**Kick-off: radio-controlled tracked slope mower with snow blade**

Councils and orchard owners still send people onto steep banks with hand mowers. They want a machine that is steered from a safe distance and that earns its keep in winter by clearing paths. We plan 400 a year.

Mowing
- Work on banks of up to 30 degrees and stand still there with the power off.
- Cut at least 500 mm wide, at heights from 30 to 130 mm, set by radio.
- Travel at 3 km/h or more.
- Mow four hours a day away from the mains; refuelling is allowed.

Snow
- The blade clears the machine's own path and lifts its edge at least 100 mm.
- It takes 1,100 N of push at the edge and 20 kg of snow.

Size and supply
- Customers' trailer ramps are made for 950 mm over the tracks. The trailer bed takes 1,400 mm of length, and the narrowest gate is 1,100 mm.
- Mass 160 kg, ready to work with the blade.
- On-board supply 24 V, to suit the chargers that customers own. Traction power 1,600 W in total.
- People will sit on it: 550 N on the top cover.

Safety
- A stop command, lost radio signal or broken stop wire must stop tracks and knives. The knives must be at rest within 3 s, as the mower standards ask.

Environment
- Rain, mud, wet grass, stones and road salt, down to -15 °C.

Cost
- Works cost up to 2,500 euro. At this volume I won't fund press tools or moulds.

Processes and suppliers are open. Show me the sums for the 30 degree bank first, since that is what we sell.

---

## What the bank asks of each track

My mass estimate comes to 180 kg, over the 160 allowed, so I size for 180. On 30 degrees the slope pulls with 180 × 9.81 × 0.5 = 883 N. The sprocket has 10 teeth at a track pitch of 60, so it moves 0.6 m a turn and its working radius is 95.5 mm. Each track needs 441 N × 0.0955 m = 42 N m.

The ramps fix 950 over the tracks. Tracks 150 wide leave 650 between them. Tracks 200 wide would leave 550, while a 500 cut with its knife clearance, skirts, side plates and gaps takes about 600. So the tracks are 150 wide, on 800 centres.

## Where the power comes from

| Option | Sum | Verdict |
|---|---|---|
| All battery | about 3 kW × 4 h = 12 kWh; at 43 Wh/kg of lead-acid, 280 kg | far over the mass |
| Petrol engine, hydrostatic tracks | two pumps and two motors, plus a 24 V supply for lifts and radio | loses on cost |
| Petrol engine on the knives, generator, electric tracks | engine 13 N m at 3,000 rpm = 4.1 kW | chosen |

The generator is belt-driven at 3,750 rpm, and its regulator gives 27.6 V × 55 A = 1.5 kW. Both drives at rated load draw about 80 A, so the battery covers the missing 25 A on long climbs, though for less than an hour on a full charge. Two sealed lead-acid blocks of 12 V 24 Ah do this. Lithium would be lighter, but it costs more and ordinary cells must not be charged in frost. Cost and winter use decide.

## A worm drive that needs a brake

Each side has an 800 W motor: 2.55 N m × 30 × 0.72 = 55 N m at 100 rpm, against the 42 needed. A planetary box would waste less, but the worm box gives 30:1 in one cheap stage and lets the motor stand nearly upright inside the frame.

At 72% efficiency the worm can run back. A spring-applied brake of 2 N m on its free end holds 2 × 30 = 60 N m.

The sprocket overhangs its outer bearing by 69.5 mm. At the peak of 110 N m the track pulls 1,150 N, which bends the 25 mm shaft with 80 N m, or 52 MPa. The bearing housing's pilot centres in the reducer, so the three bearings stand in line. A stay ties the reducer's inner face to the rear tube.

## The engine rides on the deck

With the engine on the frame, its drive to the knives would have to follow 126 mm of deck travel. I bolt the engine to the deck, put the knives straight on its crankshaft and lift everything together, about 40 kg.

A deck hinged at one end would tilt the cut. Four bell cranks, joined by a cross tube and two tie bars, keep it level. The worst place is the top of travel: 392 N × 0.162 m on a 62 mm lever is 1,025 N, or about 510 N for each of two actuators rated 1,500 N. Their end switches stop the cut at 24 and 150 mm.

## Swinging knives, and the clutch they need

The cutter hub is keyed to the crankshaft. A rigid bar would pass every stone's blow to the shaft. Two knives therefore swing on shoulder bolts, on a 344 mm disc. Each pulls with 0.187 kg × 0.205 m × (314 rad/s)² = 3.8 kN, or 34 MPa in the 12 mm shank. The cut is 550, with 12.5 to the skirts.

The price is that the knives turn whenever the engine runs, also while ploughing, so the deck must then be raised. That still endangers people on the path: an electric clutch with a spring-applied brake, fed by the stop circuit and switched by radio, must go between engine pulley and cutter hub, to keep the knives still while ploughing and stop them within 3 s. Its torque, height and cost have to be worked out.

## A blade that pushes as hard as the tracks grip

Grip of 0.6 × 1,766 N is about 1,060 N, which agrees with the 1,100 N asked. The pivots lie 161 above the ground, so the push makes 177 N m. Snow and blade bring this to about 260 N m. On a lever of 123 mm the actuator needs 2,100 N; it has 3,000.

The blade is 968 wide, 9 more than the tracks on each side.

## Steel that needs no press tools

| Pieces | Material | Process | What it asks of the shape |
|---|---|---|---|
| Side plates, beams, stays, 4 mm | S355 | laser, brake, weld | bend radius equal to thickness |
| Blade 3 mm, arms and lugs 5 mm | S355 | laser; blade and arms folded | shallow folds, bolted joints |
| Deck and cover's angle 3 mm, cranks 8, levers 6, tie bars 5 | S235 | laser; deck and angle folded and welded | pivots reamed or sleeved |
| Cover, lid, rear box, lamp panel, 2 mm | DC01 | laser, brake | flanges in a foldable order |
| Wheel cups, hubs | DC01, S235 | spun, turned, welded | bearing seats bored after welding |
| Drive shafts, hubs | C45 | turned, keyways cut | round steps |
| Bearing housings | aluminium 6061-T6 | turned | pilot and seat on one axis |
| Pivot sleeves | phosphor bronze | turned | bolt clamps sleeve, which turns in the frame's reamed holes |
| Knives | wear steel 450 HB | laser, ground | flat blank |

Bought: rubber tracks, engine, generator, worm boxes, motors, brakes, actuators, bearings, batteries, motor drivers, radio, lamps and fasteners.

## Wires that stop the machine when they break

Batteries, drivers and control board sit in a lidded, fan-cooled box on the frame's rear tube. Front leads run inside the side rails, which a thin floor closes towards the front. Leads to the deck hang in slack loops, and the throttle cable bends on a radius of 60 or more.

One contact of the stop button feeds the contactor and the run relay; the other closes their return. If either opens, the track brakes close and the relay's rest contact earths the ignition.

## Building it and getting back in

1. Weld and coat the frame; fit lugs, wheels, gearmotors, shafts, sprockets and tracks.
2. Fit lamps and bumper, then the lift and the deck with engine and knives.
3. Fit the rear box, batteries, cover and lid, then the blade.

Track tension is set by a screw reached through a notch in the beam. The generator slides to tighten its belt. The lid opens 110 degrees over the electrics. The blade comes off by two pivot bolts and one actuator pin.

## Verdict on every target

| Target | Result |
|---|---|
| 30 degree bank | brakes met: 42 N m needed, 60 braked. Climbing has 55, which leaves 13 for the tracks' rolling drag, to be tested. Sideways, a mass centre as high as the cover's top would tip only at 43 degrees. Lengthways the tracks' flat run ends 314 from the middle, so the same height gives 32 degrees at best, and batteries and gearmotors weigh on the rear: the mass centre's place has to be worked out before release. Grip missed on wet grass: 0.6 is only 4% over tan 30 = 0.577, so the tracks need removable steel spikes, whose length, number and seat in the rubber have to be worked out. Grip and engine oil supply to be tested |
| Cut 500 wide, 30 to 130 high | width met: 550. Heights are 24 to 150 without the knife clutch; if it lowers the knives by more than 20, the 130 is lost, so they must be checked again with it |
| 3 km/h | met: 3.6 at rated motor speed |
| Four hours a day | to be tested: the mean draw has to stay within the regulator's 55 A |
| Blade clears own path, lifts 100 | met: 968 wide, 112 at the edge's lowest corner |
| 1,100 N push, 20 kg snow | actuator met: 2,100 N of 3,000; strength of blade, arms and lugs still to be calculated, a blow on one corner to be tested |
| 950 over tracks | met over the tracks; the axle bolts' heads stand 1.5 further out on each side, the bumper 3, the blade 9 |
| Gate 1,100, bed 1,400 | met: 968 wide, about 1,265 long with blade raised |
| 160 kg | missed: about 180 estimated, without the knife clutch. I know no cheap way to lose 20 kg and more, so I ask the buyer: may it be heavier, or dearer with lighter plates and lithium cells that can be charged in frost? |
| 24 V, 1,600 W | met: 2 × 800 W |
| 550 N on cover | to be tested before release. Behind the engine opening 550 N × 612 mm / 4 = 84 N m would put about 725 MPa on the 2 mm sheet alone, taken as a beam 174 deep. A steel angle of 30 × 30 × 3, welded under the opening's edge from one side of the cover to the other, takes it with 125 MPa |
| Stop on command, lost signal or broken wire | circuit laid out for it; to be tested |
| Knives at rest in 3 s | missed: about 7 s estimated, as there is no cutter brake |
| Rain, salt, -15 °C | coated steel, sealed bearings; to be tested |
| 2,500 euro | not costed, which must be done before any release; lead-acid, worm boxes and tool-free sheet work serve it |

The raised blade clears a change of slope of only atan(115/461) = 14 degrees, so it must come off before mowing banks or driving up steeper ramps. The model below still lacks:

- the knife clutch and brake: no sale without them
- the track spikes: no release for banks before they hold on wet grass
- any saving of mass, which waits for the buyer's answer

design.py (build123d, millimetres) builds the pieces and their assembly, and ends with product, the parts list, where each made piece names the folder of its shop programs. Its other words: bodies: what moves as one, the first standing still; joins: how the copies of a body hold; joints: a tree, each at 0 in the pose drawn; holds_by: the pair that keeps a setting, or hand, or load; loose: taken away before the rest moves; flexible: thin and springy; loops: pins that close a linkage; couples: gears, screws, belts and cables; cables: drawn only; order: each copy with the way it comes from, and how far; show: about six seconds of the product at work; set: formed after fitting; yearly: how many are made in a year; spec: the ratings, loads, sizes and flows of such a product; drives: what moves each axis; tools: tool points with their payload; unit: two parts of one bought reducer or screw. Part 1 of 4:

FILE: design.py
"""Radio-controlled petrol-electric slope mower on rubber tracks, with snow blade.

The front is toward -y and the machine's left side toward +x. Frame, covers and blade are drawn at their y and z in the machine.
"""
import math
from functools import cache

from build123d import *


SIDES = (1, -1)  # left, right
BASE = (Align.CENTER, Align.CENTER, Align.MIN)
CLEAR = {3: 3.4, 4: 4.5, 5: 5.5, 6: 6.6, 8: 9, 10: 11, 12: 12.5, 20: 20.5}  # holes for screws
PITCH = {3: 0.5, 4: 0.7, 5: 0.8, 6: 1, 8: 1.25, 10: 1.5, 12: 1.75, 20: 2.5}
FLATS = {3: 5.5, 4: 7, 5: 8, 6: 10, 8: 13, 10: 15, 12: 18, 20: 30}
PLATE, SHEET = 4, 2  # frame and covers; each is bent on a radius of its thickness
PLAY, WIDE_PLAY = 0.5, 1  # beside a lever on its pivot; where a weldment spans the frame
RUN = 0.08  # off a sleeve that turns in a reamed hole
FIT = 0.5  # a welded fork is so much wider than what goes into it; the coat takes 0.16; the axle bolts draw the rest shut, and a shim fills it at a reducer

# Frame
FRAME_X, FRONT_Y = 308, -418
RAIL_Z, RAIL_W, RAIL_LIP, LIP_Y, RAIL_END_Y = 332, 40, 42, -360, 110
RAIL_IN = FRAME_X - RAIL_W
RAIL_CABLE, RAIL_CABLE_D = (288, 14), 15
CROSS_DEPTH, CROSS_H = 46, 50
WEB_Z, WEB_FRONT_Y, NOSE_Z, THROAT_Y, THROAT_Z = 140, -365, 252, -245, (185, 240)
TUBE_W, TUBE_H, TUBE_WALL, TUBE_Y = 60, 40, 2, 355  # rear cross tube
CRUSH_D, CRUSH_WALL, CRUSH_HOLE = 12, 1.5, 12.1  # sleeves that keep a bolt from crushing a tube
BEAM_X, BEAM_IN, BEAM_TOP, BEAM_LOW = 464, 336, 154, 54
BEAM_Y, BEAM_TOP_Y = (-372, 338), (-335, 285)
NOTCH_Y, NOTCH_Z, NOSE_STRIP = (-185, -148), 104, 22
SLOT_Y = (-338, -276)
GUSSET_Y, GUSSET_L, GUSSET_H = (-28, 150), 78, 60
ANCHOR_T, ANCHOR_LOW = 6, 72  # takes the tension screw
WALL_WINDOWS, WALL_WINDOW = [(y, 100) for y in (-85, 88)], (80, 48)  # let mud out of the beam
BRIDGE_Y, DUCT_END_Y = (-330, -150), -100
STAY_LOW, STAY_BORE, RIB_TOP = 172, 44, 214

# Tracks and wheels: the track is 150 x 60 x 32 links
TRACK_X, TRACK_W, TRACK_T, TRACK_BASE, TRACK_LINKS, CORD = 400, 150, 24, 11, 32, 7.5
BAND_W, BAND_T, HORN_X, HORN_H = 26, 20, 17, 16
IDLER_D, ROLLER_D, CUP_T, CUP_R, IDLER_CUP, ROLLER_CUP = 150, 120, 2.5, 3, 14, 29
IDLER = (-315, TRACK_T + IDLER_D / 2)
ROLLERS = [(y, TRACK_T + ROLLER_D / 2) for y in (2, 314)]
HUB_L, HUB_D, HUB_SEAT_D, HUB_BORE, CUP_GAP = 104, 60, 56, 40, 50
WHEEL_BEARING, PRESS = (20, 28.6, 47, 14), 0.015  # 6204: bore, over the inner ring, outside, width; its seat is so much tighter
BEARING_SPAN, BEARING_FLOAT = 98, 0.5  # over a wheel's bearings; the hub's shoulders are so much closer than the spacer is long
AXLE_D, AXLE_L, AXLE_THREAD, SPACER_D, SPACER_BORE = 20, 155, 31, 28, 21  # both bearings sit on the bolt's plain shank
FORK_W = BEAM_X - BEAM_IN - 2 * PLATE
STACK_W = FORK_W - FIT
YOKE_REACH, YOKE_H, YOKE_T, YOKE_R, TENSION_L, TENSION_NUT_H = 88, 48, 6, 9, 120, 10.8

# Track drive: 24 V 800 W 3000 rpm through 30:1 gives 55 N m at 100 rpm, or 3.6 km/h
SPROCKET = (227, 276)
TEETH, ROOT_R, TOOTH_H, TOOTH_W, SPROCKET_T = 10, 88, 16, (26, 11), 8
DRIVE_FLANGE_D, DRIVE_FLANGE_T, DRIVE_BOSS_D, DRIVE_HUB_L, DRIVE_BOLT_R = 88, 8, 40, 32, 32
DRIVE_HUB_X = TRACK_X - SPROCKET_T
SHAFT_D, COLLAR_D, COLLAR_L, SHAFT_THREAD, SHAFT_END_X, SPLIT_PIN_X = 25, 30, 20, 20, 448, 440
KEY = (8, 7, 4)  # DIN 6885 for a shaft of 25: width, height, depth in the shaft
SMALL_KEY, KEY_PLAY = (5, 5, 3), 0.04
RATIO, WORM_OFFSET, REDUCER_W, REDUCER_R, REDUCER_BOLT_R, REDUCER_TILT = 30, 50, 92, 56, 42.5, 20  # size 50 worm box
REDUCER_X = FRAME_X - PLATE - REDUCER_W / 2
QUILL_L = REDUCER_W - 2
COLLAR_X = REDUCER_X + QUILL_L / 2
STAY_X = REDUCER_X - REDUCER_W / 2 - FIT
MOTOR_AT, MOTOR_W, MOTOR_L, MOTOR_HOLES = 75, 86, 115, 69.6
# The worm runs back under load, so a spring brake sits on its free end: 2 N m x 30 holds 60 N m a track, and a bank of 30 degrees asks 42
BRAKE_AT, BRAKE_D, BRAKE_L, BRAKE_BOLT_R, BRAKE_SHAFT_D, BRAKE_KEY = 70, 76, 37, 33, 10, (3, 3, 1.8)
DRIVE_BEARING = (25, 33.6, 52, 15)  # 6205
DRIVE_BEARING_X = COLLAR_X + COLLAR_L
HOUSING_D, HOUSING_FLANGE_D, HOUSING_FLANGE_T, HOUSING_L, HOUSING_BORE, ALLOY_PRESS = 62, 106, 8, 32, 46, 0.025
REGISTER_D, REGISTER_DEPTH, PILOT_PLAY = 62, 4, 0.03  # the housing's pilot passes the side plate and centres in the reducer
SHAFT_SLEEVE, SHAFT_CAP, PULLEY_CAP = (32, 26), (34, 10.5, 6), (24, 6.6, 4)
DRIVE_KEY_X, DRIVE_KEY_L, QUILL_KEY_L = DRIVE_HUB_X + 15, 25, 50


def reach(start, length, angle):
    """The point at that length from start; the angle is counted from the first axis toward the second."""
    return (start[0] + length * math.cos(math.radians(angle)), start[1] + length * math.sin(math.radians(angle)))


def bearing_to(a, b):
    return math.degrees(math.atan2(b[1] - a[1], b[0] - a[0]))


def swing(foot, pin, pivot, length):
    """By how many degrees a lever opens from the drawn pose when its actuator has that length."""
    a, b = math.dist(pivot, foot), math.dist(pivot, pin)
    drawn, moved = [math.degrees(math.acos((a * a + b * b - c * c) / (2 * a * b))) for c in (math.dist(foot, pin), length)]
    return round(moved - drawn, 1)


# Deck lift: four bell cranks make a parallelogram; the actuators' own end switches stop the cut at 24 and 150
PIVOT_Y, PIVOT_Z, PIVOT_SLEEVE_D = (-305, -5), 313, 20
LEVER_ANGLE, LEVER_PIN, LEVER_L, LEVER_W, LEVER_T = 97, 65, 117, 34, 6
CRANK_ANGLE, CRANK_L, CRANK_W, CRANK_T = -13, 162, 28, 8
CROSS_TUBE_D, CROSS_TUBE_L = 25, 660
TIE_W, TIE_T, PIN_SLEEVE_D = 24, 5, 10
HANGER_T, HANGER_FOOT, HANGER_SLEEVE_D = 6, (-88, -33), 14
LEVER_X, CRANK_X = FRAME_X + WIDE_PLAY, RAIL_IN - WIDE_PLAY - CRANK_T
PIVOT_L, HANGER_SLEEVE_L = RAIL_W + 2 * WIDE_PLAY, HANGER_T + 2 * WIDE_PLAY
HANGER_X = CRANK_X - HANGER_SLEEVE_L
PIVOTS = [(y, PIVOT_Z) for y in PIVOT_Y]
TIE_PINS = [reach(p, LEVER_PIN, LEVER_ANGLE) for p in PIVOTS]
HANGER_PINS = [reach(p, CRANK_L, CRANK_ANGLE) for p in PIVOTS]
CROSS_TUBE = reach(PIVOTS[0], LEVER_L, LEVER_ANGLE)
ACTUATOR_X, ACTUATOR_FOOT, TAB_T = 290, (-67, 372), 6
ACTUATOR_SHUT, ACTUATOR_STROKE, ROD_D, EYE_D, CLEVIS_GAP = 200, 57, 20, 10.2, 24  # shut length and stroke are set to order
EYE_SLEEVE_L = CLEVIS_GAP - 0.4  # slips between the coated ears, and its bolt draws them shut on it
ACTUATOR_ENDS = (ACTUATOR_SHUT, ACTUATOR_SHUT + ACTUATOR_STROKE)
LIFT_RANGE = sorted(-swing(ACTUATOR_FOOT, TIE_PINS[0], PIVOTS[0], length) for length in ACTUATOR_ENDS)  # degrees, down positive

# Deck and cutter
DECK_Z, DECK_LOW, DECK_T, DECK_BORE, DECK_FRONT_Y, DECK_LIP = 205, 114, 3, 575, -402, 31
DECK_X = DECK_BORE / 2 + DECK_T
CUTTER = (0, -22)
FLAPS, FLAP_PITCH, FLAP_W, FLAP_ROD, FLAP_ROD_D = 7, 82, 78, (-391, 186), 8
TAIL_FLAPS, DECK_REAR_Y = 4, 330  # the clippings leave by a tail with flaps
TAIL_BORE = DECK_BORE - (FLAPS - TAIL_FLAPS) * FLAP_PITCH
TAIL_X, TAIL_ROD = TAIL_BORE / 2 + DECK_T, (DECK_REAR_Y + DECK_FRONT_Y - FLAP_ROD[0], FLAP_ROD[1])
DECK_RIB_H, FRONT_RIB_Y, REAR_RIB_Y = 42, -140, 100  # with the belt's wall they lift the deck's first mode to 85 Hz, over the engine's 60
CUT_W, CUT_Z, KNIFE_R, KNIFE_W, KNIFE_T, KNIFE_BEVEL = 550, 122, 150, 50, 4, 25
KNIFE_BOLT, KNIFE_BOLT_D, KNIFE_BOLT_L, WASHER_T = 12, 18, 27, 2.5  # thread, shoulder, length
DISC_D, DISC_T, DRIVE_PIN_R, CAP_D, CAP_T, CAP_PILOT_L = 344, 4, 24, 44, 6, 7.5
DISC_Z = CUT_Z + KNIFE_T + PLAY
ENGINE_BOLTS = [reach(CUTTER, 101.5, a) for a in (30, 150, 270)]  # the usual 203 circle of vertical-shaft engines
ENGINE_PILOT_D, CRANK_SHOULDER, CRANK_END, CRANK_KEY_Z = 60, 12, 70, 41  # down from the deck's top
PULLEY_W, ENGINE_PULLEY, GENERATOR_PULLEY, BELT_CENTRES = 20, 100, 80, 228.2  # pitch diameters, A 710 belt
BELT_W, BELT_H, BELT_TOP, BELT_FLANK = 13, 8, 3.3, 17  # ISO 4183 groove A: 34 degrees on pulleys under 118
PULLEY_Z = DECK_Z - CRANK_SHOULDER - PULLEY_W
CUTTER_HUB_D, CUTTER_FLANGE_D, CUTTER_FLANGE_T = 38, 68, 10
GENERATOR = (0, CUTTER[1] + BELT_CENTRES)
GENERATOR_EAR_X, GENERATOR_SHAFT_D, BELT_TAKE_UP = 78, 17, (-12, 14)
BELT_WALL_X, BELT_WALL_Y, GUARD_BOLT_X, GUARD_BOLT_Y, GUARD_EAR_W = 65, 271, 80, (-95, 145), 26
GUARD_Z = DECK_Z - DECK_T - DECK_RIB_H
RUN_RELAY, RUN_RELAY_BOLT = (-165, 160), 28  # on the deck, and how far its bolt lies toward the middle

# Bumper and lamps
BUMPER_H, BUMPER_T, BUMPER_WALL, BUMPER_Z, BUMPER_X, BUMPER_R, BUMPER_TAIL = 40, 20, 2, 309, 468, 60, 30
BUMPER_BOLT_X = (-264, -217, 217, 264)
PANEL_Y, PANEL_BOLT = (-427, -368), (102, -394)
PANEL_Z = RAIL_Z + PLATE
HOOD_FOOT_X, HOOD_TOP_X, HOOD_X, HOOD_Z, HOOD_KNEE_Z, HOOD_LOW_X = 123, 165, 289, 420, 392, 262
HOOD_SLOTS, HOOD_SLOT_PITCH, HOOD_SLOT_H, HOOD_SLOT_L = 5, 12, 7.5, 102
LAMP, LAMP_FOOT = (228, -392), (-11, 11)

# Snow blade: three flats and a lip; its edge goes from 24 below the ground to 115 above
BLADE_W, BLADE_T, BLADE_EDGE, BLADE_FLAT, BLADE_ANGLES, BLADE_LIP = 968, 3, (-767, 71), 101, (43, 69, 82), 18
BLADE_PIVOT, BLADE_ON_GROUND = (-440, 161), 12
BLADE_BOLT_X, BLADE_MIDDLE_BOLTS = 335, (40, 65)
LUG_T, LUG_W, LUG_TAIL, LUG_BOLTS = 5, 44, 34, [(y, 166) for y in (-345, -300)]
ARM_T, ARM_BEND_R, ARM_SLEEVE_D = 5, 7.5, 18
ARM_X = FRAME_X + LUG_T + PLAY
CLEVIS_PIN, BLADE_PIN, EAR_T, BRACKET_T = (-482, 300), (-641, 166), 5, 8
CLEVIS_HOOK = 16  # reaches under the bumper
BLADE_ACTUATOR_SHUT = 190
BLADE_ACTUATOR_ENDS = (BLADE_ACTUATOR_SHUT, BLADE_ACTUATOR_SHUT + ACTUATOR_STROKE)
BLADE_RANGE = [swing(CLEVIS_PIN, BLADE_PIN, BLADE_PIVOT, length) for length in BLADE_ACTUATOR_ENDS]  # degrees, down positive

# Cover and rear box
COVER_Z, COVER_Y, COVER_SIDE_Y, COVER_FRONT_X, BAY_X, BAY_Y = 496, (66, 296), 274, 174, 149, 122
COVER_FOOT, COVER_SCREW = (290, 48), (243, 272)
COVER_ANGLE, COVER_ANGLE_T = 30, 3  # carries whoever sits at the engine's opening
LOUVRES, LOUVRE_PITCH, LOUVRE_W, LOUVRE_H, LOUVRE_Y, LOUVRE_Z = 12, 15.5, 8.5, 60, 167, (451, 377)
WINDOWS, WINDOW_H = [(0.5, 374), (5.5, 380)], 38  # left and right: louvres behind the middle, and z
THROTTLE, THROTTLE_SCREWS = (231, 421), 74
BOX_Y, BOX_Z, BOX_KNEE, BOX_LIP, END_PLATE_Y = (308, 466.5), 293, (386, 429), 28, 302
LID_FLANGE, LID_ANGLE = 14, 110
HINGE, HINGE_X, HINGE_HOLES = (COVER_Y[1] + 1, COVER_Z + 4.5), 189, (30, 26)
FAN, FAN_W, FAN_T, FAN_HOLES, FILTER_T = (381, 378), 80, 25, 71.5, 3
SOCKET, STOP_Y, LATCH_Z, LATCH_PLAY = (352, 455), 346, 342, 0.7
FLOOR_Z = BOX_Z + SHEET
BOX_BOLT_X, LEDGE_W = 268, 320

# Inside the rear box
BATTERY, BATTERY_X, POST = (181, 77, 170), 124, (76, 28)
TRAY_L, TRAY_LIP, TRAY_PLAY = 76, 16, 1
BATTERY_Z = FLOOR_Z + SHEET
STRAP_W, STRAP_FOOT, STRAP_BOLT_X = 25, 29, 110.5
PAD, PAD_X = (40, STRAP_W, 4), 66  # sponge rubber of 6, as the strap squeezes it by a third
STRAP_H = BATTERY[2] + PAD[2]
DRIVER, DRIVER_HOLES, STUD_PITCH, STUD_Y = (165, 429), (110, 30), 22, -8
ISOLATOR, CONTACTOR, RECEIVER, REGULATOR = (258, 438), (-256, 432), (62, 444), (-130, 415)
FUSE_BOX, BUS_BAR, BUS_STUDS, BUS_PITCH = (254, 368), (-22, 440), 6, 19
FRONT_AERIAL, REAR_AERIAL, AERIAL_STUD_D = (22, 458), (60, 378), 12  # one looks out of the engine bay, one out of the lid's back
LID_SEAL = (2 * FRAME_X - 20, 5, 12)
BOARD, BOARD_HOLES, BOARD_T, BOARD_Z, BRACKET_Y, STANDOFF = (170, 104), (160, 94), 1.6, 372, 397, 8
BRACKET_BOLTS = [(x, BRACKET_Y + 18) for x in (-55, 55)]
BOARD_Y = BRACKET_Y + SHEET + STANDOFF
PLUG_Y, HEADER_Y = 38, -44
PLUGS = {"supply": 64, "actuators": 26, "lamps and fans": 1, "stop": -22, "engine": -42, "contactor": -62}  # x of each plug on the board's top edge; no two are alike
PLUG_PEGS = [(x - PLUGS[name], PLUG_Y + 7.3) for name, pegs in {"supply": [0], "actuators": [-4.2, 4.2], "lamps and fans": [-6.3, 6.3], "stop": [0], "contactor": [0]}.items() for x in pegs]
HEADERS = {"left driver": 62, "receiver": 44, "right driver": -62}
GROMMETS, GROMMET_D = [(262, 440), (-262, 440), (0, 425), (0, 385)], 30

# The transmitter lies on the cover
TRANSMITTER, TRANSMITTER_TURN, TRANSMITTER_TILT = (201, 160), 27, 7.2


# ---------------------------------------------------------------- sketch helpers
def outline(points, mode=Mode.ADD):
    """Adds a polygon to the sketch; a third number rounds that corner."""
    corners, edges = [], []
    for before, here, after in zip(points[-1:] + points[:-1], points, points[1:] + points[:1]):
        p = Vector(*here[:2])
        if len(here) == 2:
            corners.append((p, p))
            continue
        a, b = (Vector(*before[:2]) - p).normalized(), (Vector(*after[:2]) - p).normalized()
        half = math.radians(a.get_angle(b)) / 2
        back = here[2] / math.tan(half)
        corners.append((p + a * back, p + b * back))
        edges.append(Edge.make_three_point_arc(p + a * back, p + (a + b).normalized() * (here[2] / math.sin(half) - here[2]), p + b * back))
    edges += [Edge.make_line(a[1], b[0]) for a, b in zip(corners, corners[1:] + corners[:1]) if (a[1] - b[0]).length > 1e-6]
    add(Face(Wire.combine(edges)[0]), mode=mode)


def strip(points, t, r=None):
    """Adds the section of a folded sheet: points are the corners of one face, the metal lies to their left, r is the inner radius."""
    r = r or t
    ways = [bearing_to(a, b) for a, b in zip(points, points[1:])]
    near, far = [points[0]], [reach(points[0], t, ways[0] + 90)]
    for p, a, b in zip(points[1:], ways, ways[1:]):
        turn = (b - a + 180) % 360 - 180
        near.append((*p, r + t if turn > 0 else r))
        far.append((*reach(p, t / math.cos(math.radians(turn / 2)), a + turn / 2 + 90), r if turn > 0 else r + t))
    outline(near + [points[-1], reach(points[-1], t, ways[-1] + 90)] + far[::-1])


def holes(d, *places):
    with Locations(*places):
        Circle(d / 2, mode=Mode.SUBTRACT)


def slot(a, b, width, mode=Mode.ADD):
    """A bar with round ends about a and b."""
    with Locations(((a[0] + b[0]) / 2, (a[1] + b[1]) / 2)):
        SlotCenterToCenter(math.dist(a, b), width, rotation=bearing_to(a, b), mode=mode)


def block(x, y, z, mode=Mode.ADD):
    """A box between pairs of coordinates."""
    with Locations((min(x), min(y), min(z))):
        Box(abs(x[1] - x[0]), abs(y[1] - y[0]), abs(z[1] - z[0]), align=Align.MIN, mode=mode)


def rod(d, a, b, mode=Mode.ADD):
    """A cylinder from a to b."""
    add(Solid.make_cylinder(d / 2, math.dist(a, b), Plane(a, z_dir=Vector(b) - Vector(a))), mode=mode)


def grid(pitch, about=(0, 0)):
    return [(about[0] + i * pitch[0] / 2, about[1] + j * pitch[1] / 2) for i in (1, -1) for j in (1, -1)]


def ring_of(radius, count, first=0, about=(0, 0)):
    return [reach(about, radius, first + k * 360 / count) for k in range(count)]


def turned(profile):
    """A piece turned about z from its (radius, z) section."""
    with BuildPart() as piece:
        with BuildSketch(Plane.XZ):
            outline(profile)
        revolve(axis=Axis.Z)
    return piece.part


def sleeve(outer, bore, length, edge=0.3):
    """The section of a tube with chamfered ends."""
    return [(bore / 2, 0), (outer / 2 - edge, 0), (outer / 2, edge), (outer / 2, length - edge), (outer / 2 - edge, length), (bore / 2, length)]


def keyway_top(shaft, key):
    return shaft / 2 + key[1] - key[2] + 0.3


def keyway(shaft, key, z):
    """Cuts a hub's keyway on the +x side."""
    block((0, keyway_top(shaft, key)), (-(key[0] + KEY_PLAY) / 2, (key[0] + KEY_PLAY) / 2), z, Mode.SUBTRACT)


def key_seat(shaft, key, z, length):
    """The pocket for a round-ended key on the +x side of a shaft."""
    with BuildPart() as pocket:
        with BuildSketch(Plane.YZ.offset(shaft / 2 - key[2])):
            with Locations((0, z)):
                SlotOverall(length, key[0], rotation=90)
        extrude(amount=key[1])
    return pocket.part


def across(y):
    """The plane at y, with x and z as its axes; it faces forward."""
    return Plane.XZ.offset(-y)


# ---------------------------------------------------------------- frame
REDUCER_BOLTS = ring_of(REDUCER_BOLT_R, 4, 45 + REDUCER_TILT, SPROCKET)
TUBE_Z = BOX_Z - TUBE_H / 2
TUBE_HOLES = [s * x for s in SIDES for x in (BOX_BOLT_X, BATTERY_X + STRAP_BOLT_X, BATTERY_X - STRAP_BOLT_X)]


@cache
def make_left_side_plate():
    """The web carries the reducer; its top is folded in and down to a rail."""
    fold_z, rear = RAIL_Z - 2 * PLATE, TUBE_Y + TUBE_W / 2 + 8
    with BuildPart() as plate:
        with BuildSketch(Plane.YZ.offset(FRAME_X)):
            outline([(FRONT_Y + PLATE, fold_z), (FRONT_Y + PLATE, NOSE_Z, 8), (THROAT_Y, THROAT_Z[1], 24), (THROAT_Y, THROAT_Z[0], 24), (WEB_FRONT_Y, THROAT_Z[0], 8),
                     (WEB_FRONT_Y, WEB_Z, 8), (BEAM_TOP_Y[1], WEB_Z, 10), (rear, BOX_Z - TUBE_H - 6, 10), (rear, BOX_Z - PLAY), (END_PLATE_Y - 2, BOX_Z - PLAY),
                     (END_PLATE_Y - 2, RAIL_Z - PLAY), (RAIL_END_Y + PLATE, RAIL_Z - PLAY), (RAIL_END_Y + PLATE, fold_z - PLATE), (RAIL_END_Y, fold_z - PLATE), (RAIL_END_Y, fold_z)])
            holes(REGISTER_D + 1, SPROCKET)
            holes(CLEAR[8], *REDUCER_BOLTS, *LUG_BOLTS)
        extrude(amount=-PLATE)
        with BuildSketch(across(RAIL_END_Y)):
            strip([(FRAME_X, fold_z - 1), (FRAME_X, RAIL_Z), (RAIL_IN, RAIL_Z), (RAIL_IN, RAIL_Z - RAIL_LIP)], PLATE)
        extrude(amount=RAIL_END_Y - FRONT_Y - PLATE)
        block((RAIL_IN, RAIL_IN + 2 * PLATE), (FRONT_Y, LIP_Y), (RAIL_Z - RAIL_LIP, RAIL_Z), Mode.SUBTRACT)
        for y, z in PIVOTS:  # reamed in line through both walls
            rod(PIVOT_SLEEVE_D, (RAIL_IN, y, z), (FRAME_X, y, z), Mode.SUBTRACT)
        for d, place in ((CLEAR[6], COVER_FOOT), (RAIL_CABLE_D, RAIL_CABLE)):
            rod(d, (*place, RAIL_Z - PLATE), (*place, RAIL_Z), Mode.SUBTRACT)
    return plate.part


def mirrored(piece):
    with BuildPart() as other:
        add(mirror(piece, Plane.YZ, mode=Mode.PRIVATE))
    return other.part


def make_right_side_plate():
    return mirrored(make_left_side_plate())


def make_front_member():
    fold_z, half = RAIL_Z - 2 * PLATE, RAIL_IN + 2 * PLATE
    with BuildPart() as member:
        with BuildSketch(across(FRONT_Y + PLATE)):
            right = [(FRAME_X, RAIL_Z - CROSS_H), (FRAME_X, RAIL_Z, 2 * PLATE), (half + PLATE, RAIL_Z), (half + PLATE, fold_z - PLATE), (half, fold_z - PLATE), (half, fold_z)]
            outline(right + [(-p[0], *p[1:]) for p in right[::-1]])
            holes(CLEAR[8], *[(x, BUMPER_Z) for x in BUMPER_BOLT_X])
        extrude(amount=PLATE)
        with BuildSketch(Plane.YZ):
            strip([(FRONT_Y + CROSS_DEPTH, RAIL_Z), (FRONT_Y, RAIL_Z), (FRONT_Y, fold_z - 1)], PLATE)
        extrude(amount=half, both=True)
        with Locations(*[(s * x, y, RAIL_Z) for s in SIDES for x, y in (PANEL_BOLT, *[(LAMP[0] + dx, LAMP[1]) for dx in LAMP_FOOT])]):
            Hole(CLEAR[8] / 2, PLATE)
    return member.part


def make_rear_tube():
    with BuildPart() as tube:
        with BuildSketch(Plane.YZ):
            RectangleRounded(TUBE_W, TUBE_H, 2 * TUBE_WALL)
            RectangleRounded(TUBE_W - 2 * TUBE_WALL, TUBE_H - 2 * TUBE_WALL, TUBE_WALL, mode=Mode.SUBTRACT)
        extrude(amount=FRAME_X - PLATE, both=True)
        with Locations(*[(x, 0, TUBE_H / 2) for x in TUBE_HOLES]):
            Hole(CRUSH_HOLE / 2)
    return tube.part


def make_reducer_stay():
    """Holds the reducer's inner face to the rear tube, against the pull of the track on the overhung sprocket"""
    (y, z), front, low, r = SPROCKET, TUBE_Y - TUBE_W / 2, BOX_Z - TUBE_H, REDUCER_R - 2
    rear, top = TUBE_Y + TUBE_W / 2 - 6, BOX_Z - 2 * TUBE_WALL
    with BuildPart() as stay:
        with BuildSketch(Plane.YZ):
            outline([(y - r, z + r, 36), (y - r, z - 16, 12), (y - 33, z - 38, 12), (y - 24, STAY_LOW, 10), (y + 35, STAY_LOW, 20), (rear, low - 12, 4), (rear, low), (front, low),
                     (front, top), (y + 68, top, 6), (y + 38, z + r, 20)])
            holes(STAY_BORE, SPROCKET)
            holes(CLEAR[8], *REDUCER_BOLTS)
        extrude(amount=PLATE)
    return stay.part


def make_stay_shim():
    """Slid in between stay and reducer once the reducer is bolted to the side plate"""
    with BuildPart() as shim:
        with BuildSketch():
            Circle(HOUSING_FLANGE_D / 2)
            holes(STAY_BORE, (0, 0))
            holes(CLEAR[8], *ring_of(REDUCER_BOLT_R, 4, 45))
        extrude(amount=FIT)
    return shim.part


def make_stay_rib():
    """Takes the track beam's moment from the side plate across to the stay"""
    inner, outer = STAY_X, FRAME_X - PLATE
    with BuildPart() as rib:
        with BuildSketch(Plane.XZ):
            outline([(inner, RIB_TOP), (inner, STAY_LOW + 4), (outer - 14, WEB_Z + 4), (outer, WEB_Z + 4), (outer, RIB_TOP)])
        extrude(amount=PLATE / 2, both=True)
    return rib.part


def make_nose_bridge():
    """Ties the beam's nose to the side plate behind the blade's lug"""
    with BuildPart() as bridge:
        block((0, BEAM_IN - FRAME_X), BRIDGE_Y, (0, PLATE))
    return bridge.part


def make_rail_floor():
    """Closes the rail to a box, in which the cables lie"""
    with BuildPart() as floor:
        block((0, RAIL_W - 2 * PLATE), (LIP_Y, DUCT_END_Y), (0, SHEET))
    return floor.part


def make_tube_sleeve():
    return make_ring(CRUSH_D - 2 * CRUSH_WALL, CRUSH_D, TUBE_H)


def make_bumper_sleeve():
    return make_ring(CRUSH_D - 2 * CRUSH_WALL, CRUSH_D, BUMPER_T)


def wall_outline(top, notch):
    """A wall of the track beam, with its axle holes and the idler's slot."""
    gap = [(NOTCH_Y[1], top), (NOTCH_Y[1], NOTCH_Z, 4), (NOTCH_Y[0], NOTCH_Z, 4), (NOTCH_Y[0], top)] if notch else []
    outline([(BEAM_TOP_Y[0], top), (BEAM_Y[0], top - 8, 34), (BEAM_Y[0], BEAM_LOW, 42), (BEAM_Y[1], BEAM_LOW, 24), (BEAM_Y[1], BEAM_LOW + 44, 24), (BEAM_TOP_Y[1], top), *gap])
    holes(CLEAR[AXLE_D], *ROLLERS)
    slot(*[(y, IDLER[1]) for y in SLOT_Y], CLEAR[AXLE_D], Mode.SUBTRACT)


@cache
def make_left_beam():
    fold_z = BEAM_TOP - 2 * PLATE
    with BuildPart() as beam:
        with BuildSketch(Plane.YZ.offset(BEAM_X)):
            wall_outline(fold_z, notch=True)
        extrude(amount=-PLATE)
        with BuildSketch(across(BEAM_TOP_Y[1])):
            strip([(BEAM_X, fold_z - 1), (BEAM_X, BEAM_TOP), (FRAME_X, BEAM_TOP)], PLATE)
        extrude(amount=BEAM_TOP_Y[1] - BEAM_TOP_Y[0])
        block((FRAME_X, BEAM_X), NOTCH_Y, (fold_z - 2, BEAM_TOP), Mode.SUBTRACT)  # lets a spanner at the tension nut and its lock nut
        block((FRAME_X, BEAM_X - NOSE_STRIP), (BEAM_Y[0], NOTCH_Y[0]), (fold_z, BEAM_TOP), Mode.SUBTRACT)  # the idler rises through here
        with Locations((TRACK_X, BEAM_TOP_Y[1] + 32, BEAM_TOP)):
            Hole(50, PLATE)
    return beam.part


def make_right_beam():
    return mirrored(make_left_beam())


def make_beam_wall():
    with BuildPart() as wall:
        with BuildSketch(Plane.YZ):
            wall_outline(BEAM_TOP - PLATE, notch=False)
            with Locations(*WALL_WINDOWS):
                RectangleRounded(*WALL_WINDOW, 16, mode=Mode.SUBTRACT)
        extrude(amount=PLATE)
    return wall.part


def make_anchor_plate():
    half, top = FORK_W / 2, BEAM_TOP - PLATE
    with BuildPart() as anchor:
        with BuildSketch(Plane.XZ):
            outline([(-half, ANCHOR_LOW), (half, ANCHOR_LOW), (half, top - 6), (half - 6, top), (6 - half, top), (-half, top - 6)])
            holes(CLEAR[12] + 0.5, (0, IDLER[1]))
        extrude(amount=-ANCHOR_T)
    return anchor.part


def make_gusset():
    with BuildPart() as gusset:
        with BuildSketch(Plane.XZ):
            outline([(6, 0), (GUSSET_L, 0), (GUSSET_L, 5), (5, GUSSET_H), (0, GUSSET_H), (0, 6)])
        extrude(amount=PLATE / 2, both=True)
    return gusset.part


def make_actuator_tab():
    rise = ACTUATOR_FOOT[1] - RAIL_Z
    with BuildPart() as tab:
        with BuildSketch(Plane.YZ):
            outline([(-14, -rise), (34, -rise), (9, 12, 11), (-12, 12, 11)])
            holes(PIN_SLEEVE_D + 0.3, (0, 0))
        extrude(amount=TAB_T / 2, both=True)
    return tab.part


# ---------------------------------------------------------------- wheels
HUB_SHOULDER = BEARING_SPAN / 2 - WHEEL_BEARING[3] - BEARING_FLOAT / 2


def wheel_hub_section(stock=0):
    """stock: what is left in the seats, on the diameter, until the cups are welded on."""
    seat, end, step = (WHEEL_BEARING[2] - PRESS - stock) / 2, HUB_L / 2, CUP_GAP / 2
    half = [(HUB_D / 2, step), (HUB_SEAT_D / 2, step), (HUB_SEAT_D / 2, end - 1), (HUB_SEAT_D / 2 - 1, end), (seat + 0.8 + stock / 2, end), (seat, end - 0.8 - stock / 2),
            (seat, HUB_SHOULDER), (HUB_BORE / 2, HUB_SHOULDER)]
    return half + [(r, -z) for r, z in half[::-1]]


def make_wheel_hub():
    return turned(wheel_hub_section())


def cup(d, depth):
    """Half of a wheel; the track's horns run between the two halves."""
    with BuildPart() as half:
        with BuildSketch(Plane.XZ):
            strip([(HUB_SEAT_D / 2 + 0.1, 0), (d / 2, 0), (d / 2, depth)], CUP_T, CUP_R)
        revolve(axis=Axis.Z)
    return half.part


def make_idler_cup():
    return cup(IDLER_D, IDLER_CUP)


def make_roller_cup():
    return cup(ROLLER_D, ROLLER_CUP)


def make_yoke():
    """Pushes both ends of the idler's axle forward."""
    half, tip, back = STACK_W / 2, -YOKE_H / 2, YOKE_REACH + YOKE_T
    with BuildPart() as yoke:
        with BuildSketch():
            strip([(half, tip), (half, back), (-half, back), (-half, tip)], YOKE_T, YOKE_R)
        extrude(amount=YOKE_H / 2, both=True)
        fillet(yoke.edges().filter_by(Axis.X).group_by(Axis.Y)[0], 16)
        rod(CLEAR[AXLE_D], (-half, 0, 0), (half, 0, 0), Mode.SUBTRACT)
        rod(CLEAR[12], (0, YOKE_REACH, 0), (0, back, 0), Mode.SUBTRACT)
    return yoke.part


# ---------------------------------------------------------------- track drive; z of these pieces is the machine's x
SHAFT_START_X = COLLAR_X - QUILL_L + 1
SHAFT_STEP_X = DRIVE_HUB_X + DRIVE_HUB_L - 1
SHAFT_TAP, PIN_HOLE_D, RELIEF_W = 26, 4, 3.15


def drive_shaft_section():
    r, big, end, a, b = SHAFT_D / 2 - 0.01, COLLAR_D / 2, SHAFT_THREAD / 2, SHAFT_START_X, SHAFT_STEP_X
    seat = DRIVE_BEARING_X + DRIVE_BEARING[3]
    return [(0, a), (r - 1, a), (r, a + 1), (r, COLLAR_X), (big, COLLAR_X), (big, DRIVE_BEARING_X), (SHAFT_D / 2, DRIVE_BEARING_X), (SHAFT_D / 2, seat), (r, seat + 1), (r, b - 0.5), (r - 0.5, b),
            (end - 1.1, b), (end - 1.1, b + RELIEF_W), (end, b + RELIEF_W), (end, SHAFT_END_X - 1.2), (end - 1.2, SHAFT_END_X), (0, SHAFT_END_X)]


def make_drive_shaft():
    with BuildPart() as shaft:
        add(turned(drive_shaft_section()))
        add(key_seat(SHAFT_D, KEY, REDUCER_X, QUILL_KEY_L), mode=Mode.SUBTRACT)
        add(key_seat(SHAFT_D, KEY, DRIVE_KEY_X, DRIVE_KEY_L), mode=Mode.SUBTRACT)
        rod(10, (0, 0, SHAFT_START_X), (0, 0, SHAFT_START_X + SHAFT_TAP), Mode.SUBTRACT)
        rod(10 - PITCH[10], (0, 0, SHAFT_START_X), (0, 0, SHAFT_START_X + SHAFT_TAP + 4), Mode.SUBTRACT)
        rod(PIN_HOLE_D, (-COLLAR_D, 0, SPLIT_PIN_X), (COLLAR_D, 0, SPLIT_PIN_X), Mode.SUBTRACT)
    return shaft.part


def bearing_housing_section():
    """The shaft's collar places the bearing, 1 off the seat's floor."""
    seat, floor = (DRIVE_BEARING[2] - ALLOY_PRESS) / 2, DRIVE_BEARING_X - FRAME_X - 1
    pilot, tip, rim = (REGISTER_D - PILOT_PLAY) / 2, PLAY - PLATE - REGISTER_DEPTH, HOUSING_FLANGE_D / 2
    return [(HOUSING_BORE / 2, tip), (pilot - 0.8, tip), (pilot, tip + 0.8), (pilot, 0), (rim, 0), (rim, HOUSING_FLANGE_T - 0.5), (rim - 0.5, HOUSING_FLANGE_T),
            (HOUSING_D / 2, HOUSING_FLANGE_T), (HOUSING_D / 2, HOUSING_L - 1), (HOUSING_D / 2 - 1, HOUSING_L), (seat + 1, HOUSING_L), (seat, HOUSING_L - 1), (seat, floor), (HOUSING_BORE / 2, floor)]


def make_bearing_housing():
    with BuildPart() as housing:
        add(turned(bearing_housing_section()))
        with Locations(*ring_of(REDUCER_BOLT_R, 4, 45)):
            Hole(CLEAR[8] / 2)
    return housing.part


def sprocket_hub_section():
    bore, boss, rim, seat = SHAFT_D / 2, DRIVE_BOSS_D / 2, DRIVE_FLANGE_D / 2, 1.5 * SPROCKET_T
    top = seat + DRIVE_FLANGE_T
    return [(bore + 0.5, 0), (boss - 1, 0), (boss, 1), (boss, seat), (rim, seat), (rim, top - 1), (rim - 1, top), (boss, top), (boss, DRIVE_HUB_L - 1), (boss - 1, DRIVE_HUB_L),
            (bore, DRIVE_HUB_L), (bore, 0.5)]


def make_sprocket_hub():
    with BuildPart() as hub:
        add(turned(sprocket_hub_section()))
        keyway(SHAFT_D, KEY, (0, DRIVE_HUB_L))
        with Locations(*ring_of(DRIVE_BOLT_R, 5)):
            Hole(8 / 2)
    return hub.part


def make_sprocket():
    with BuildPart() as sprocket:
        with BuildSketch():
            Circle(ROOT_R)
            with PolarLocations(0, TEETH):
                outline([(ROOT_R - 2, -TOOTH_W[0] / 2), (ROOT_R + TOOTH_H, -TOOTH_W[1] / 2, 2), (ROOT_R + TOOTH_H, TOOTH_W[1] / 2, 2), (ROOT_R - 2, TOOTH_W[0] / 2)])
            holes(DRIVE_BOSS_D + 0.3, (0, 0))
            holes(CLEAR[8], *ring_of(DRIVE_BOLT_R, 5))
            for k in range(5):  # windows that shed mud
                outline([(*reach((0, 0), r, 36 + 72 * k + a), 6) for r, a in ((50, -20), (75, -22), (75, 0), (75, 22), (50, 20))], Mode.SUBTRACT)
        extrude(amount=SPROCKET_T / 2, both=True)
    return sprocket.part


# ---------------------------------------------------------------- deck lift; levers are drawn about their pivots
LEVER_PIN_AT, LEVER_TOP, CRANK_END_AT = reach((0, 0), LEVER_PIN, LEVER_ANGLE), reach((0, 0), LEVER_L, LEVER_ANGLE), reach((0, 0), CRANK_L, CRANK_ANGLE)


def lever(t, top, crank):
    with BuildPart() as piece:
        with BuildSketch(Plane.YZ) as face:
            slot((0, 0), top, LEVER_W)
            if crank:
                slot((0, 0), CRANK_END_AT, CRANK_W)
                fillet(face.vertices().sort_by_distance((LEVER_W / 2, CRANK_W / 2, 0))[0], 15)
                holes(8, CRANK_END_AT)
            holes(CLEAR[12], (0, 0))
            holes(CLEAR[6], LEVER_PIN_AT)
            if top == LEVER_TOP:
                holes(CROSS_TUBE_D + 0.3, top)
        extrude(amount=t)
    return piece.part


def make_outer_lever():
    return lever(LEVER_T, LEVER_TOP, crank=False)


def make_front_crank():
    return lever(CRANK_T, LEVER_TOP, crank=True)


def make_rear_crank():
    return lever(CRANK_T, LEVER_PIN_AT, crank=True)


def make_cross_tube():
    with BuildPart() as tube:
        with BuildSketch(Plane.YZ):
            Circle(CROSS_TUBE_D / 2)
            Circle(CROSS_TUBE_D / 2 - TUBE_WALL, mode=Mode.SUBTRACT)
        extrude(amount=CROSS_TUBE_L / 2, both=True)
    return tube.part


TIE_ENDS = [(0, 0), (PIVOT_Y[1] - PIVOT_Y[0], 0)]


def make_tie_bar():
    with BuildPart() as bar:
        with BuildSketch(Plane.YZ):
            slot(*TIE_ENDS, TIE_W)
            holes(PIN_SLEEVE_D, *TIE_ENDS)
        extrude(amount=TIE_T)
    return bar.part


# ---------------------------------------------------------------- spacers, and bronze sleeves: a bolt clamps each one tight, and the lever or eye turns on it
# Torques in N m, for 200 MPa at most on a sleeve's bare ends: axles 150, lift pivots 60, blade pivots 45, hangers 22, tie bars and actuator eyes 7
def collared(length, collar, start, width):
    """The section of a wheel's spacer; its collar keeps it in the hub's middle until the bolt is through."""
    r, bore, end = SPACER_D / 2, SPACER_BORE / 2, start + width
    return [(bore, 0), (r, 0), (r, start), (collar / 2, start), (collar / 2, end), (r, end), (r, length - 0.5), (r - 0.5, length), (bore, length)]


COLLAR_GAP = 1  # to the turning hub, more than a spacer can hang off centre on its bolt
INNER_SPACER_L, SHIELD_D = BEARING_SPAN - 2 * WHEEL_BEARING[3], WHEEL_BEARING[2] - 2 * COLLAR_GAP
SLEEVES = {
    "Bearing spacer": collared(INNER_SPACER_L, HUB_BORE - 2 * COLLAR_GAP, INNER_SPACER_L / 2 - 2, 4),
    "Axle spacer": collared((STACK_W - BEARING_SPAN) / 2, SHIELD_D, 1, 2),
    "Idler spacer": collared((STACK_W - FIT - BEARING_SPAN) / 2 - YOKE_T, SHIELD_D, 1, 2),
    "Shaft sleeve": sleeve(*SHAFT_SLEEVE, DRIVE_HUB_X - DRIVE_BEARING_X - DRIVE_BEARING[3]),
    "Shaft cap": sleeve(*SHAFT_CAP),
    "Pulley cap": sleeve(*PULLEY_CAP),
    "Pivot sleeve": sleeve(PIVOT_SLEEVE_D - RUN, 12.2, PIVOT_L),
    "Hanger sleeve": sleeve(HANGER_SLEEVE_D - RUN, 8.2, HANGER_SLEEVE_L),
    "Tie sleeve": sleeve(PIN_SLEEVE_D - RUN, 6.2, TIE_T + 2 * PLAY),
    "Eye sleeve": sleeve(PIN_SLEEVE_D - RUN, 6.2, EYE_SLEEVE_L),
    "Arm sleeve": sleeve(ARM_SLEEVE_D - RUN, 10.2, ARM_T + 2 * PLAY),
}


def make_bearing_spacer():
    return turned(SLEEVES["Bearing spacer"])


def make_axle_spacer():
    return turned(SLEEVES["Axle spacer"])


def make_idler_spacer():
    return turned(SLEEVES["Idler spacer"])


def make_shaft_sleeve():
    return turned(SLEEVES["Shaft sleeve"])


def make_shaft_cap():
    return turned(SLEEVES["Shaft cap"])


def make_pulley_cap():
    return turned(SLEEVES["Pulley cap"])


def make_pivot_sleeve():
    return turned(SLEEVES["Pivot sleeve"])


def make_hanger_sleeve():
    return turned(SLEEVES["Hanger sleeve"])


def make_tie_sleeve():
    return turned(SLEEVES["Tie sleeve"])


def make_eye_sleeve():
    return turned(SLEEVES["Eye sleeve"])


def make_arm_sleeve():
    return turned(SLEEVES["Arm sleeve"])


def rod_sleeve_section():
    r, step, end = (PIN_SLEEVE_D - RUN) / 2, ACTUATOR_X - ROD_D / 2 - 1 - CRANK_X - CRANK_T, PIVOT_L
    return [(3.1, 0), (7, 0), (7, step), (r, step), (r, end - 0.3), (r - 0.3, end), (3.1, end)]


def make_rod_sleeve():
    return turned(rod_sleeve_section())


# ---------------------------------------------------------------- deck and cutter
def deck_side():
    """The left side from the front: straight, then in round the knives' circle to the tail."""
    knee = CUTTER[1] + DECK_X * math.tan(math.radians(22.5))
    return [(DECK_X, DECK_FRONT_Y), (DECK_X, knee), (TAIL_X, knee + DECK_X - TAIL_X), (TAIL_X, DECK_REAR_Y)]


GUARD_BOLTS = [(s * GUARD_BOLT_X, y) for s in SIDES for y in GUARD_BOLT_Y]

RELAY_BOLT = (RUN_RELAY[0] + RUN_RELAY_BOLT, RUN_RELAY[1])


def make_deck_top():
    front, rear = DECK_FRONT_Y + 2 * DECK_T, DECK_REAR_Y - 2 * DECK_T
    left = [(DECK_X, front), (*deck_side()[1], 2 * DECK_T), (*deck_side()[2], DECK_T), (TAIL_X, rear)]
    with BuildPart() as top:
        with BuildSketch(Plane.XY.offset(DECK_Z)):
            outline(left + [(-p[0], *p[1:]) for p in left[::-1]])
            holes(ENGINE_PILOT_D + 0.5, CUTTER)
            holes(CLEAR[8], *ENGINE_BOLTS)
            holes(CLEAR[6], RELAY_BOLT)
            for x, width in ((0, 30), (GENERATOR_EAR_X, CLEAR[8]), (-GENERATOR_EAR_X, CLEAR[8])):  # the generator slides back to tighten the belt
                slot(*[(x, GENERATOR[1] + y) for y in BELT_TAKE_UP], width, Mode.SUBTRACT)
        extrude(amount=-DECK_T)
        with BuildSketch(Plane.YZ):
            strip([(front + 1, DECK_Z), (DECK_FRONT_Y, DECK_Z), reach((DECK_FRONT_Y, DECK_Z), DECK_LIP, 225)], DECK_T)
        extrude(amount=DECK_BORE / 2 - 1, both=True)
        with BuildSketch(Plane.YZ):
            strip([reach((DECK_REAR_Y, DECK_Z), DECK_LIP, 315), (DECK_REAR_Y, DECK_Z), (rear - 1, DECK_Z)], DECK_T)
        extrude(amount=TAIL_BORE / 2 - 1, both=True)
    return top.part


@cache
def make_left_skirt():
    with BuildPart() as skirt:
        with BuildSketch(Plane.XY.offset(DECK_LOW)):
            strip(deck_side(), DECK_T)
        extrude(amount=DECK_Z - DECK_T - DECK_LOW)
        for place in (FLAP_ROD, TAIL_ROD):
            rod(CLEAR[5], (0, *place), (DECK_X, *place), Mode.SUBTRACT)
    return skirt.part


def make_right_skirt():
    return mirrored(make_left_skirt())


def deck_rib(half):
    """Stands on the deck's sheet along its x axis; full height as far as the engine reaches."""
    with BuildPart() as rib:
        with BuildSketch(Plane.XZ):
            right = [(half, 0), (half, DECK_RIB_H / 2), (half / 2, DECK_RIB_H, 40)]
            outline(right + [(-p[0], *p[1:]) for p in right[::-1]])
        extrude(amount=DECK_T / 2, both=True)
    return rib.part


def make_front_rib():
    """Under the deck, from skirt to skirt; it is the front wall of the belt's case"""
    return deck_rib(DECK_BORE / 2)


def make_rear_rib():
    """On the deck, between the rear hangers"""
    return deck_rib(HANGER_X + WIDE_PLAY)


@cache
def make_left_belt_wall():
    """With its twin it shuts the belt off from the grass on three sides; its ears take the guard"""
    x = BELT_WALL_X
    with BuildPart() as wall:
        with BuildSketch(Plane.XY.offset(GUARD_Z)):
            strip([(x, FRONT_RIB_Y), (x, BELT_WALL_Y), (0, BELT_WALL_Y)], DECK_T)
        extrude(amount=DECK_RIB_H)
        for y in GUARD_BOLT_Y:
            block((x - DECK_T, x), (y - GUARD_EAR_W / 2 - DECK_T, y + GUARD_EAR_W / 2 + DECK_T), (GUARD_Z, GUARD_Z + 3 * DECK_T), Mode.SUBTRACT)
            with BuildSketch(across(y)):
                strip([(x - DECK_T, GUARD_Z + 3 * DECK_T + 1), (x - DECK_T, GUARD_Z), (GUARD_BOLT_X + 10, GUARD_Z)], DECK_T)
            extrude(amount=GUARD_EAR_W / 2, both=True)
            with Locations((GUARD_BOLT_X, y, GUARD_Z + DECK_T)):
                Hole(CLEAR[6] / 2, DECK_T)
    return wall.part


def make_right_belt_wall():
    return mirrored(make_left_belt_wall())


def make_hanger():
    foot = DECK_Z - HANGER_PINS[0][1]
    with BuildPart() as hanger:
        with BuildSketch(Plane.YZ):
            outline([(HANGER_FOOT[0], foot), (HANGER_FOOT[1], foot), reach((0, 0), CRANK_W / 2, -28), reach((0, 0), CRANK_W / 2, 136)])
            Circle(CRANK_W / 2)
            holes(HANGER_SLEEVE_D, (0, 0))
        extrude(amount=HANGER_T)
    return hanger.part


def make_flap():
    """Hangs on the rod by its curl, and swings back over grass."""
    inner = FLAP_ROD_D / 2 + 0.4
    with BuildPart() as flap:
        with BuildSketch(Plane.YZ):
            Circle(inner + SHEET)
            Circle(inner, mode=Mode.SUBTRACT)
            Rectangle(10, 10, align=Align.MAX, mode=Mode.SUBTRACT)
            with Locations((-inner, 0)):
                Rectangle(SHEET, 8, align=Align.MAX)
        extrude(amount=(FLAP_PITCH - PLAY) / 2, both=True)
        block((-FLAP_W / 2, FLAP_W / 2), (-inner - SHEET, -inner), (DECK_LOW - FLAP_ROD[1], -8))
    return flap.part


FLAP_ROD_TAP = 14


def flap_rod(length):
    with BuildPart() as bar:
        rod(FLAP_ROD_D, (0, 0, -length / 2), (0, 0, length / 2))
        for s in SIDES:
            rod(5, (0, 0, s * length / 2), (0, 0, s * (length / 2 - FLAP_ROD_TAP)), Mode.SUBTRACT)
            rod(5 - PITCH[5], (0, 0, s * length / 2), (0, 0, s * (length / 2 - FLAP_ROD_TAP - 2)), Mode.SUBTRACT)
    return bar.part


def make_flap_rod():
    return flap_rod(DECK_BORE)


def make_tail_rod():
    return flap_rod(TAIL_BORE)


def make_belt_guard():
    """The floor of the belt's case"""
    with BuildPart() as guard:
        with BuildSketch(Plane.XY.offset(GUARD_Z)):
            ears = [corner for y in GUARD_BOLT_Y for a, b in [(y - GUARD_EAR_W / 2, y + GUARD_EAR_W / 2)]
                    for corner in ((BELT_WALL_X, a - 12), (GUARD_BOLT_X + 10, a, 5), (GUARD_BOLT_X + 10, b, 5), (BELT_WALL_X, b + 12))]
            left = [(BELT_WALL_X, FRONT_RIB_Y - DECK_T, 3), *ears, (BELT_WALL_X, BELT_WALL_Y, 2 * DECK_T)]
            outline(left + [(-p[0], *p[1:]) for p in left[::-1]])
            holes(CLEAR[6], *GUARD_BOLTS)
            holes(CUTTER_HUB_D + 3, CUTTER)
        extrude(amount=-SHEET)
    return guard.part


def pulley_section(pitch_d, bore):
    """One groove for a belt of section A."""
    rim, mid = pitch_d / 2 + BELT_TOP, PULLEY_W / 2
    deep, top = BELT_H + 3, BELT_W / 2
    low = top - deep * math.tan(math.radians(BELT_FLANK))
    return [(bore / 2, 0), (rim, 0), (rim, mid - top), (rim - deep, mid - low), (rim - deep, mid + low), (rim, mid + top), (rim, PULLEY_W), (bore / 2 + 0.5, PULLEY_W), (bore / 2, PULLEY_W - 0.5)]


def pulley(pitch_d, bore, key):
    with BuildPart() as wheel:
        add(turned(pulley_section(pitch_d, bore)))
        keyway(bore, key, (0, PULLEY_W))
    return wheel.part


PULLEY_HOLES, PULLEY_HOLE_D = ring_of(30, 6, 30), 18


def make_engine_pulley():
    """Of steel, as the cutter's bolt clamps it against the crankshaft's shoulder."""
    with BuildPart() as wheel:
        add(pulley(ENGINE_PULLEY, SHAFT_D, KEY))
        with Locations(*PULLEY_HOLES):
            Hole(PULLEY_HOLE_D / 2)
    return wheel.part


def make_generator_pulley():
    return pulley(GENERATOR_PULLEY, GENERATOR_SHAFT_D, SMALL_KEY)


CUTTER_HUB_L = PULLEY_Z - DISC_Z - DISC_T
DRIVE_PINS = ring_of(DRIVE_PIN_R, 2, 90)


def cutter_hub_section():
    bore, boss, rim = SHAFT_D / 2, CUTTER_HUB_D / 2, CUTTER_FLANGE_D / 2
    return [(bore + 0.5, 0), (rim, 0), (rim, CUTTER_FLANGE_T - 1), (rim - 1, CUTTER_FLANGE_T), (boss, CUTTER_FLANGE_T), (boss, CUTTER_HUB_L - 1), (boss - 1, CUTTER_HUB_L),
            (bore + 0.5, CUTTER_HUB_L), (bore, CUTTER_HUB_L - 0.5), (bore, 0.5)]


def make_cutter_hub():
    with BuildPart() as hub:
        add(turned(cutter_hub_section()))
        keyway(SHAFT_D, KEY, (0, CUTTER_HUB_L))
        with Locations(*DRIVE_PINS):
            Hole(8 / 2)
    return hub.part


def cutter_cap_section():
    """Its rim clamps the disc on the hub's face, and its pilot centres the disc in the hub's bore"""
    bore, pilot, rim, top = 10.5 / 2, (SHAFT_D - PILOT_PLAY) / 2, CAP_D / 2, CAP_T + CAP_PILOT_L
    return [(bore, 0), (rim - 2, 0), (rim, 2), (rim, CAP_T), (pilot, CAP_T), (pilot, top - 0.5), (pilot - 0.5, top), (bore, top)]


def make_cutter_cap():
    return turned(cutter_cap_section())


KNIFE_PIVOTS = ring_of(KNIFE_R, 2)


def make_cutter_disc():
    """Zinc plated, so that no paint lies in its clamps; balanced with its knives. Torques: cutter bolt 50 N m, knife bolts 70."""
    with BuildPart() as disc:
        with BuildSketch():
            Circle(DISC_D / 2)
            holes(SHAFT_D, (0, 0))
            holes(KNIFE_BOLT, *KNIFE_PIVOTS)
            holes(8.3, *DRIVE_PINS)
            holes(84, *ring_of(106, 6, 30))
        extrude(amount=DISC_T)
    return disc.part


KNIFE_TIP = round(math.sqrt((CUT_W / 2) ** 2 - (KNIFE_W / 2) ** 2) - KNIFE_R)
KNIFE_EDGE_FROM = 36


def make_knife():
    """Swings back on its bolt when it strikes; the engine turns clockwise seen from above, so the edge is at -y."""
    half, slope = KNIFE_W / 2, math.tan(math.radians(KNIFE_BEVEL))
    with BuildPart() as knife:
        with BuildSketch():
            outline([(-21, -half + 10, 12), (KNIFE_EDGE_FROM - 6, -half + 10), (KNIFE_EDGE_FROM, -half), (KNIFE_TIP, -half), (KNIFE_TIP, half), (-21, half, 18)])
            holes(KNIFE_BOLT_D + 0.3, (0, 0))
        extrude(amount=KNIFE_T)
        with BuildSketch(Plane.YZ):
            outline([(-half, 0), (-half + KNIFE_T / slope, KNIFE_T), (-half, KNIFE_T)])
        extrude(amount=KNIFE_TIP, mode=Mode.SUBTRACT)
    return knife.part


# ---------------------------------------------------------------- bumper and lamp panel
def make_bumper():
    y = FRONT_Y - BUMPER_T / 2
    end = y + BUMPER_R + BUMPER_TAIL
    with BuildPart() as bumper:
        with BuildLine(Plane.XY.offset(BUMPER_Z)) as path:
            FilletPolyline((-BUMPER_X, end), (-BUMPER_X, y), (BUMPER_X, y), (BUMPER_X, end), radius=BUMPER_R)
        with BuildSketch(across(end)):
            with Locations((-BUMPER_X, BUMPER_Z)):
                RectangleRounded(BUMPER_T, BUMPER_H, 2 * BUMPER_WALL)
                RectangleRounded(BUMPER_T - 2 * BUMPER_WALL, BUMPER_H - 2 * BUMPER_WALL, BUMPER_WALL, mode=Mode.SUBTRACT)
        sweep(path=path.wire())
        for x in BUMPER_BOLT_X:
            rod(CRUSH_HOLE, (x, FRONT_Y - BUMPER_T, BUMPER_Z), (x, FRONT_Y, BUMPER_Z), Mode.SUBTRACT)
    return bumper.part


def make_lamp_panel():
    """A strip that rises to a hood at each end; each hood has a slotted face folded down."""
    low, fold_z, fold_y = PANEL_Z + SHEET, HOOD_Z - 2 * SHEET, PANEL_Y[0] + 2 * SHEET
    lean = (HOOD_TOP_X - HOOD_FOOT_X) / (HOOD_Z - low)
    with BuildPart() as panel:
        with BuildSketch(across(PANEL_Y[1])):
            strip([(HOOD_X, HOOD_Z), (HOOD_TOP_X, HOOD_Z), (HOOD_FOOT_X, low), (0, low)], SHEET)
        extrude(amount=PANEL_Y[1] - fold_y)
        with BuildSketch(Plane.YZ.offset(HOOD_X)):
            strip([(fold_y + 1, HOOD_Z), (PANEL_Y[0], HOOD_Z), (PANEL_Y[0], fold_z - 3)], SHEET)
        extrude(amount=HOOD_TOP_X + 5 - HOOD_X)
        with BuildSketch(across(PANEL_Y[0] + SHEET)):
            outline([(HOOD_TOP_X - 6 * lean, fold_z - 2), (HOOD_FOOT_X, PANEL_Z, 2), (HOOD_LOW_X, PANEL_Z, 3), (HOOD_X, HOOD_KNEE_Z, 5), (HOOD_X, fold_z - 2)])
            for k in range(HOOD_SLOTS):
                z = HOOD_Z - 20 - k * HOOD_SLOT_PITCH
                x = HOOD_FOOT_X + (z - low) * lean + 15
                slot((x, z), (x + HOOD_SLOT_L - HOOD_SLOT_H, z), HOOD_SLOT_H, Mode.SUBTRACT)
        extrude(amount=SHEET)
        with Locations((*PANEL_BOLT, low)):
            Hole(CLEAR[8] / 2, SHEET)
        mirror(about=Plane.YZ)
    return panel.part


# ---------------------------------------------------------------- snow blade
def on_blade(flat, along, behind=0):
    """A point on flat 0, 1 or 2 of the blade, counted from its edge, and so far behind its face."""
    p = BLADE_EDGE
    for angle in BLADE_ANGLES[:flat]:
        p = reach(p, BLADE_FLAT, angle)
    return reach(reach(p, along, BLADE_ANGLES[flat]), behind, BLADE_ANGLES[flat] - 90)


def blade_plane(flat, along, behind=0, x=0):
    """Its z points out of the blade's face, its y up the flat."""
    return Plane((x, *on_blade(flat, along, behind)), x_dir=(1, 0, 0), z_dir=(0, *reach((0, 0), 1, BLADE_ANGLES[flat] + 90)))


ARM_BOLTS = [(flat, BLADE_FLAT / 2, s * BLADE_BOLT_X) for s in SIDES for flat in (0, 2)]


def make_snow_blade():
    top = on_blade(2, BLADE_FLAT)
    with BuildPart() as blade:
        with BuildSketch(Plane.YZ):
            strip([reach(top, BLADE_LIP, BLADE_ANGLES[2] - 90), top, on_blade(2, 0), on_blade(1, 0), BLADE_EDGE], BLADE_T)
        extrude(amount=BLADE_W / 2, both=True)
        with Locations(*[blade_plane(flat, along, x=x) for flat, along, x in ARM_BOLTS + [(1, along, 0) for along in BLADE_MIDDLE_BOLTS]]):
            Hole(CLEAR[8] / 2, BLADE_T)
    return blade.part
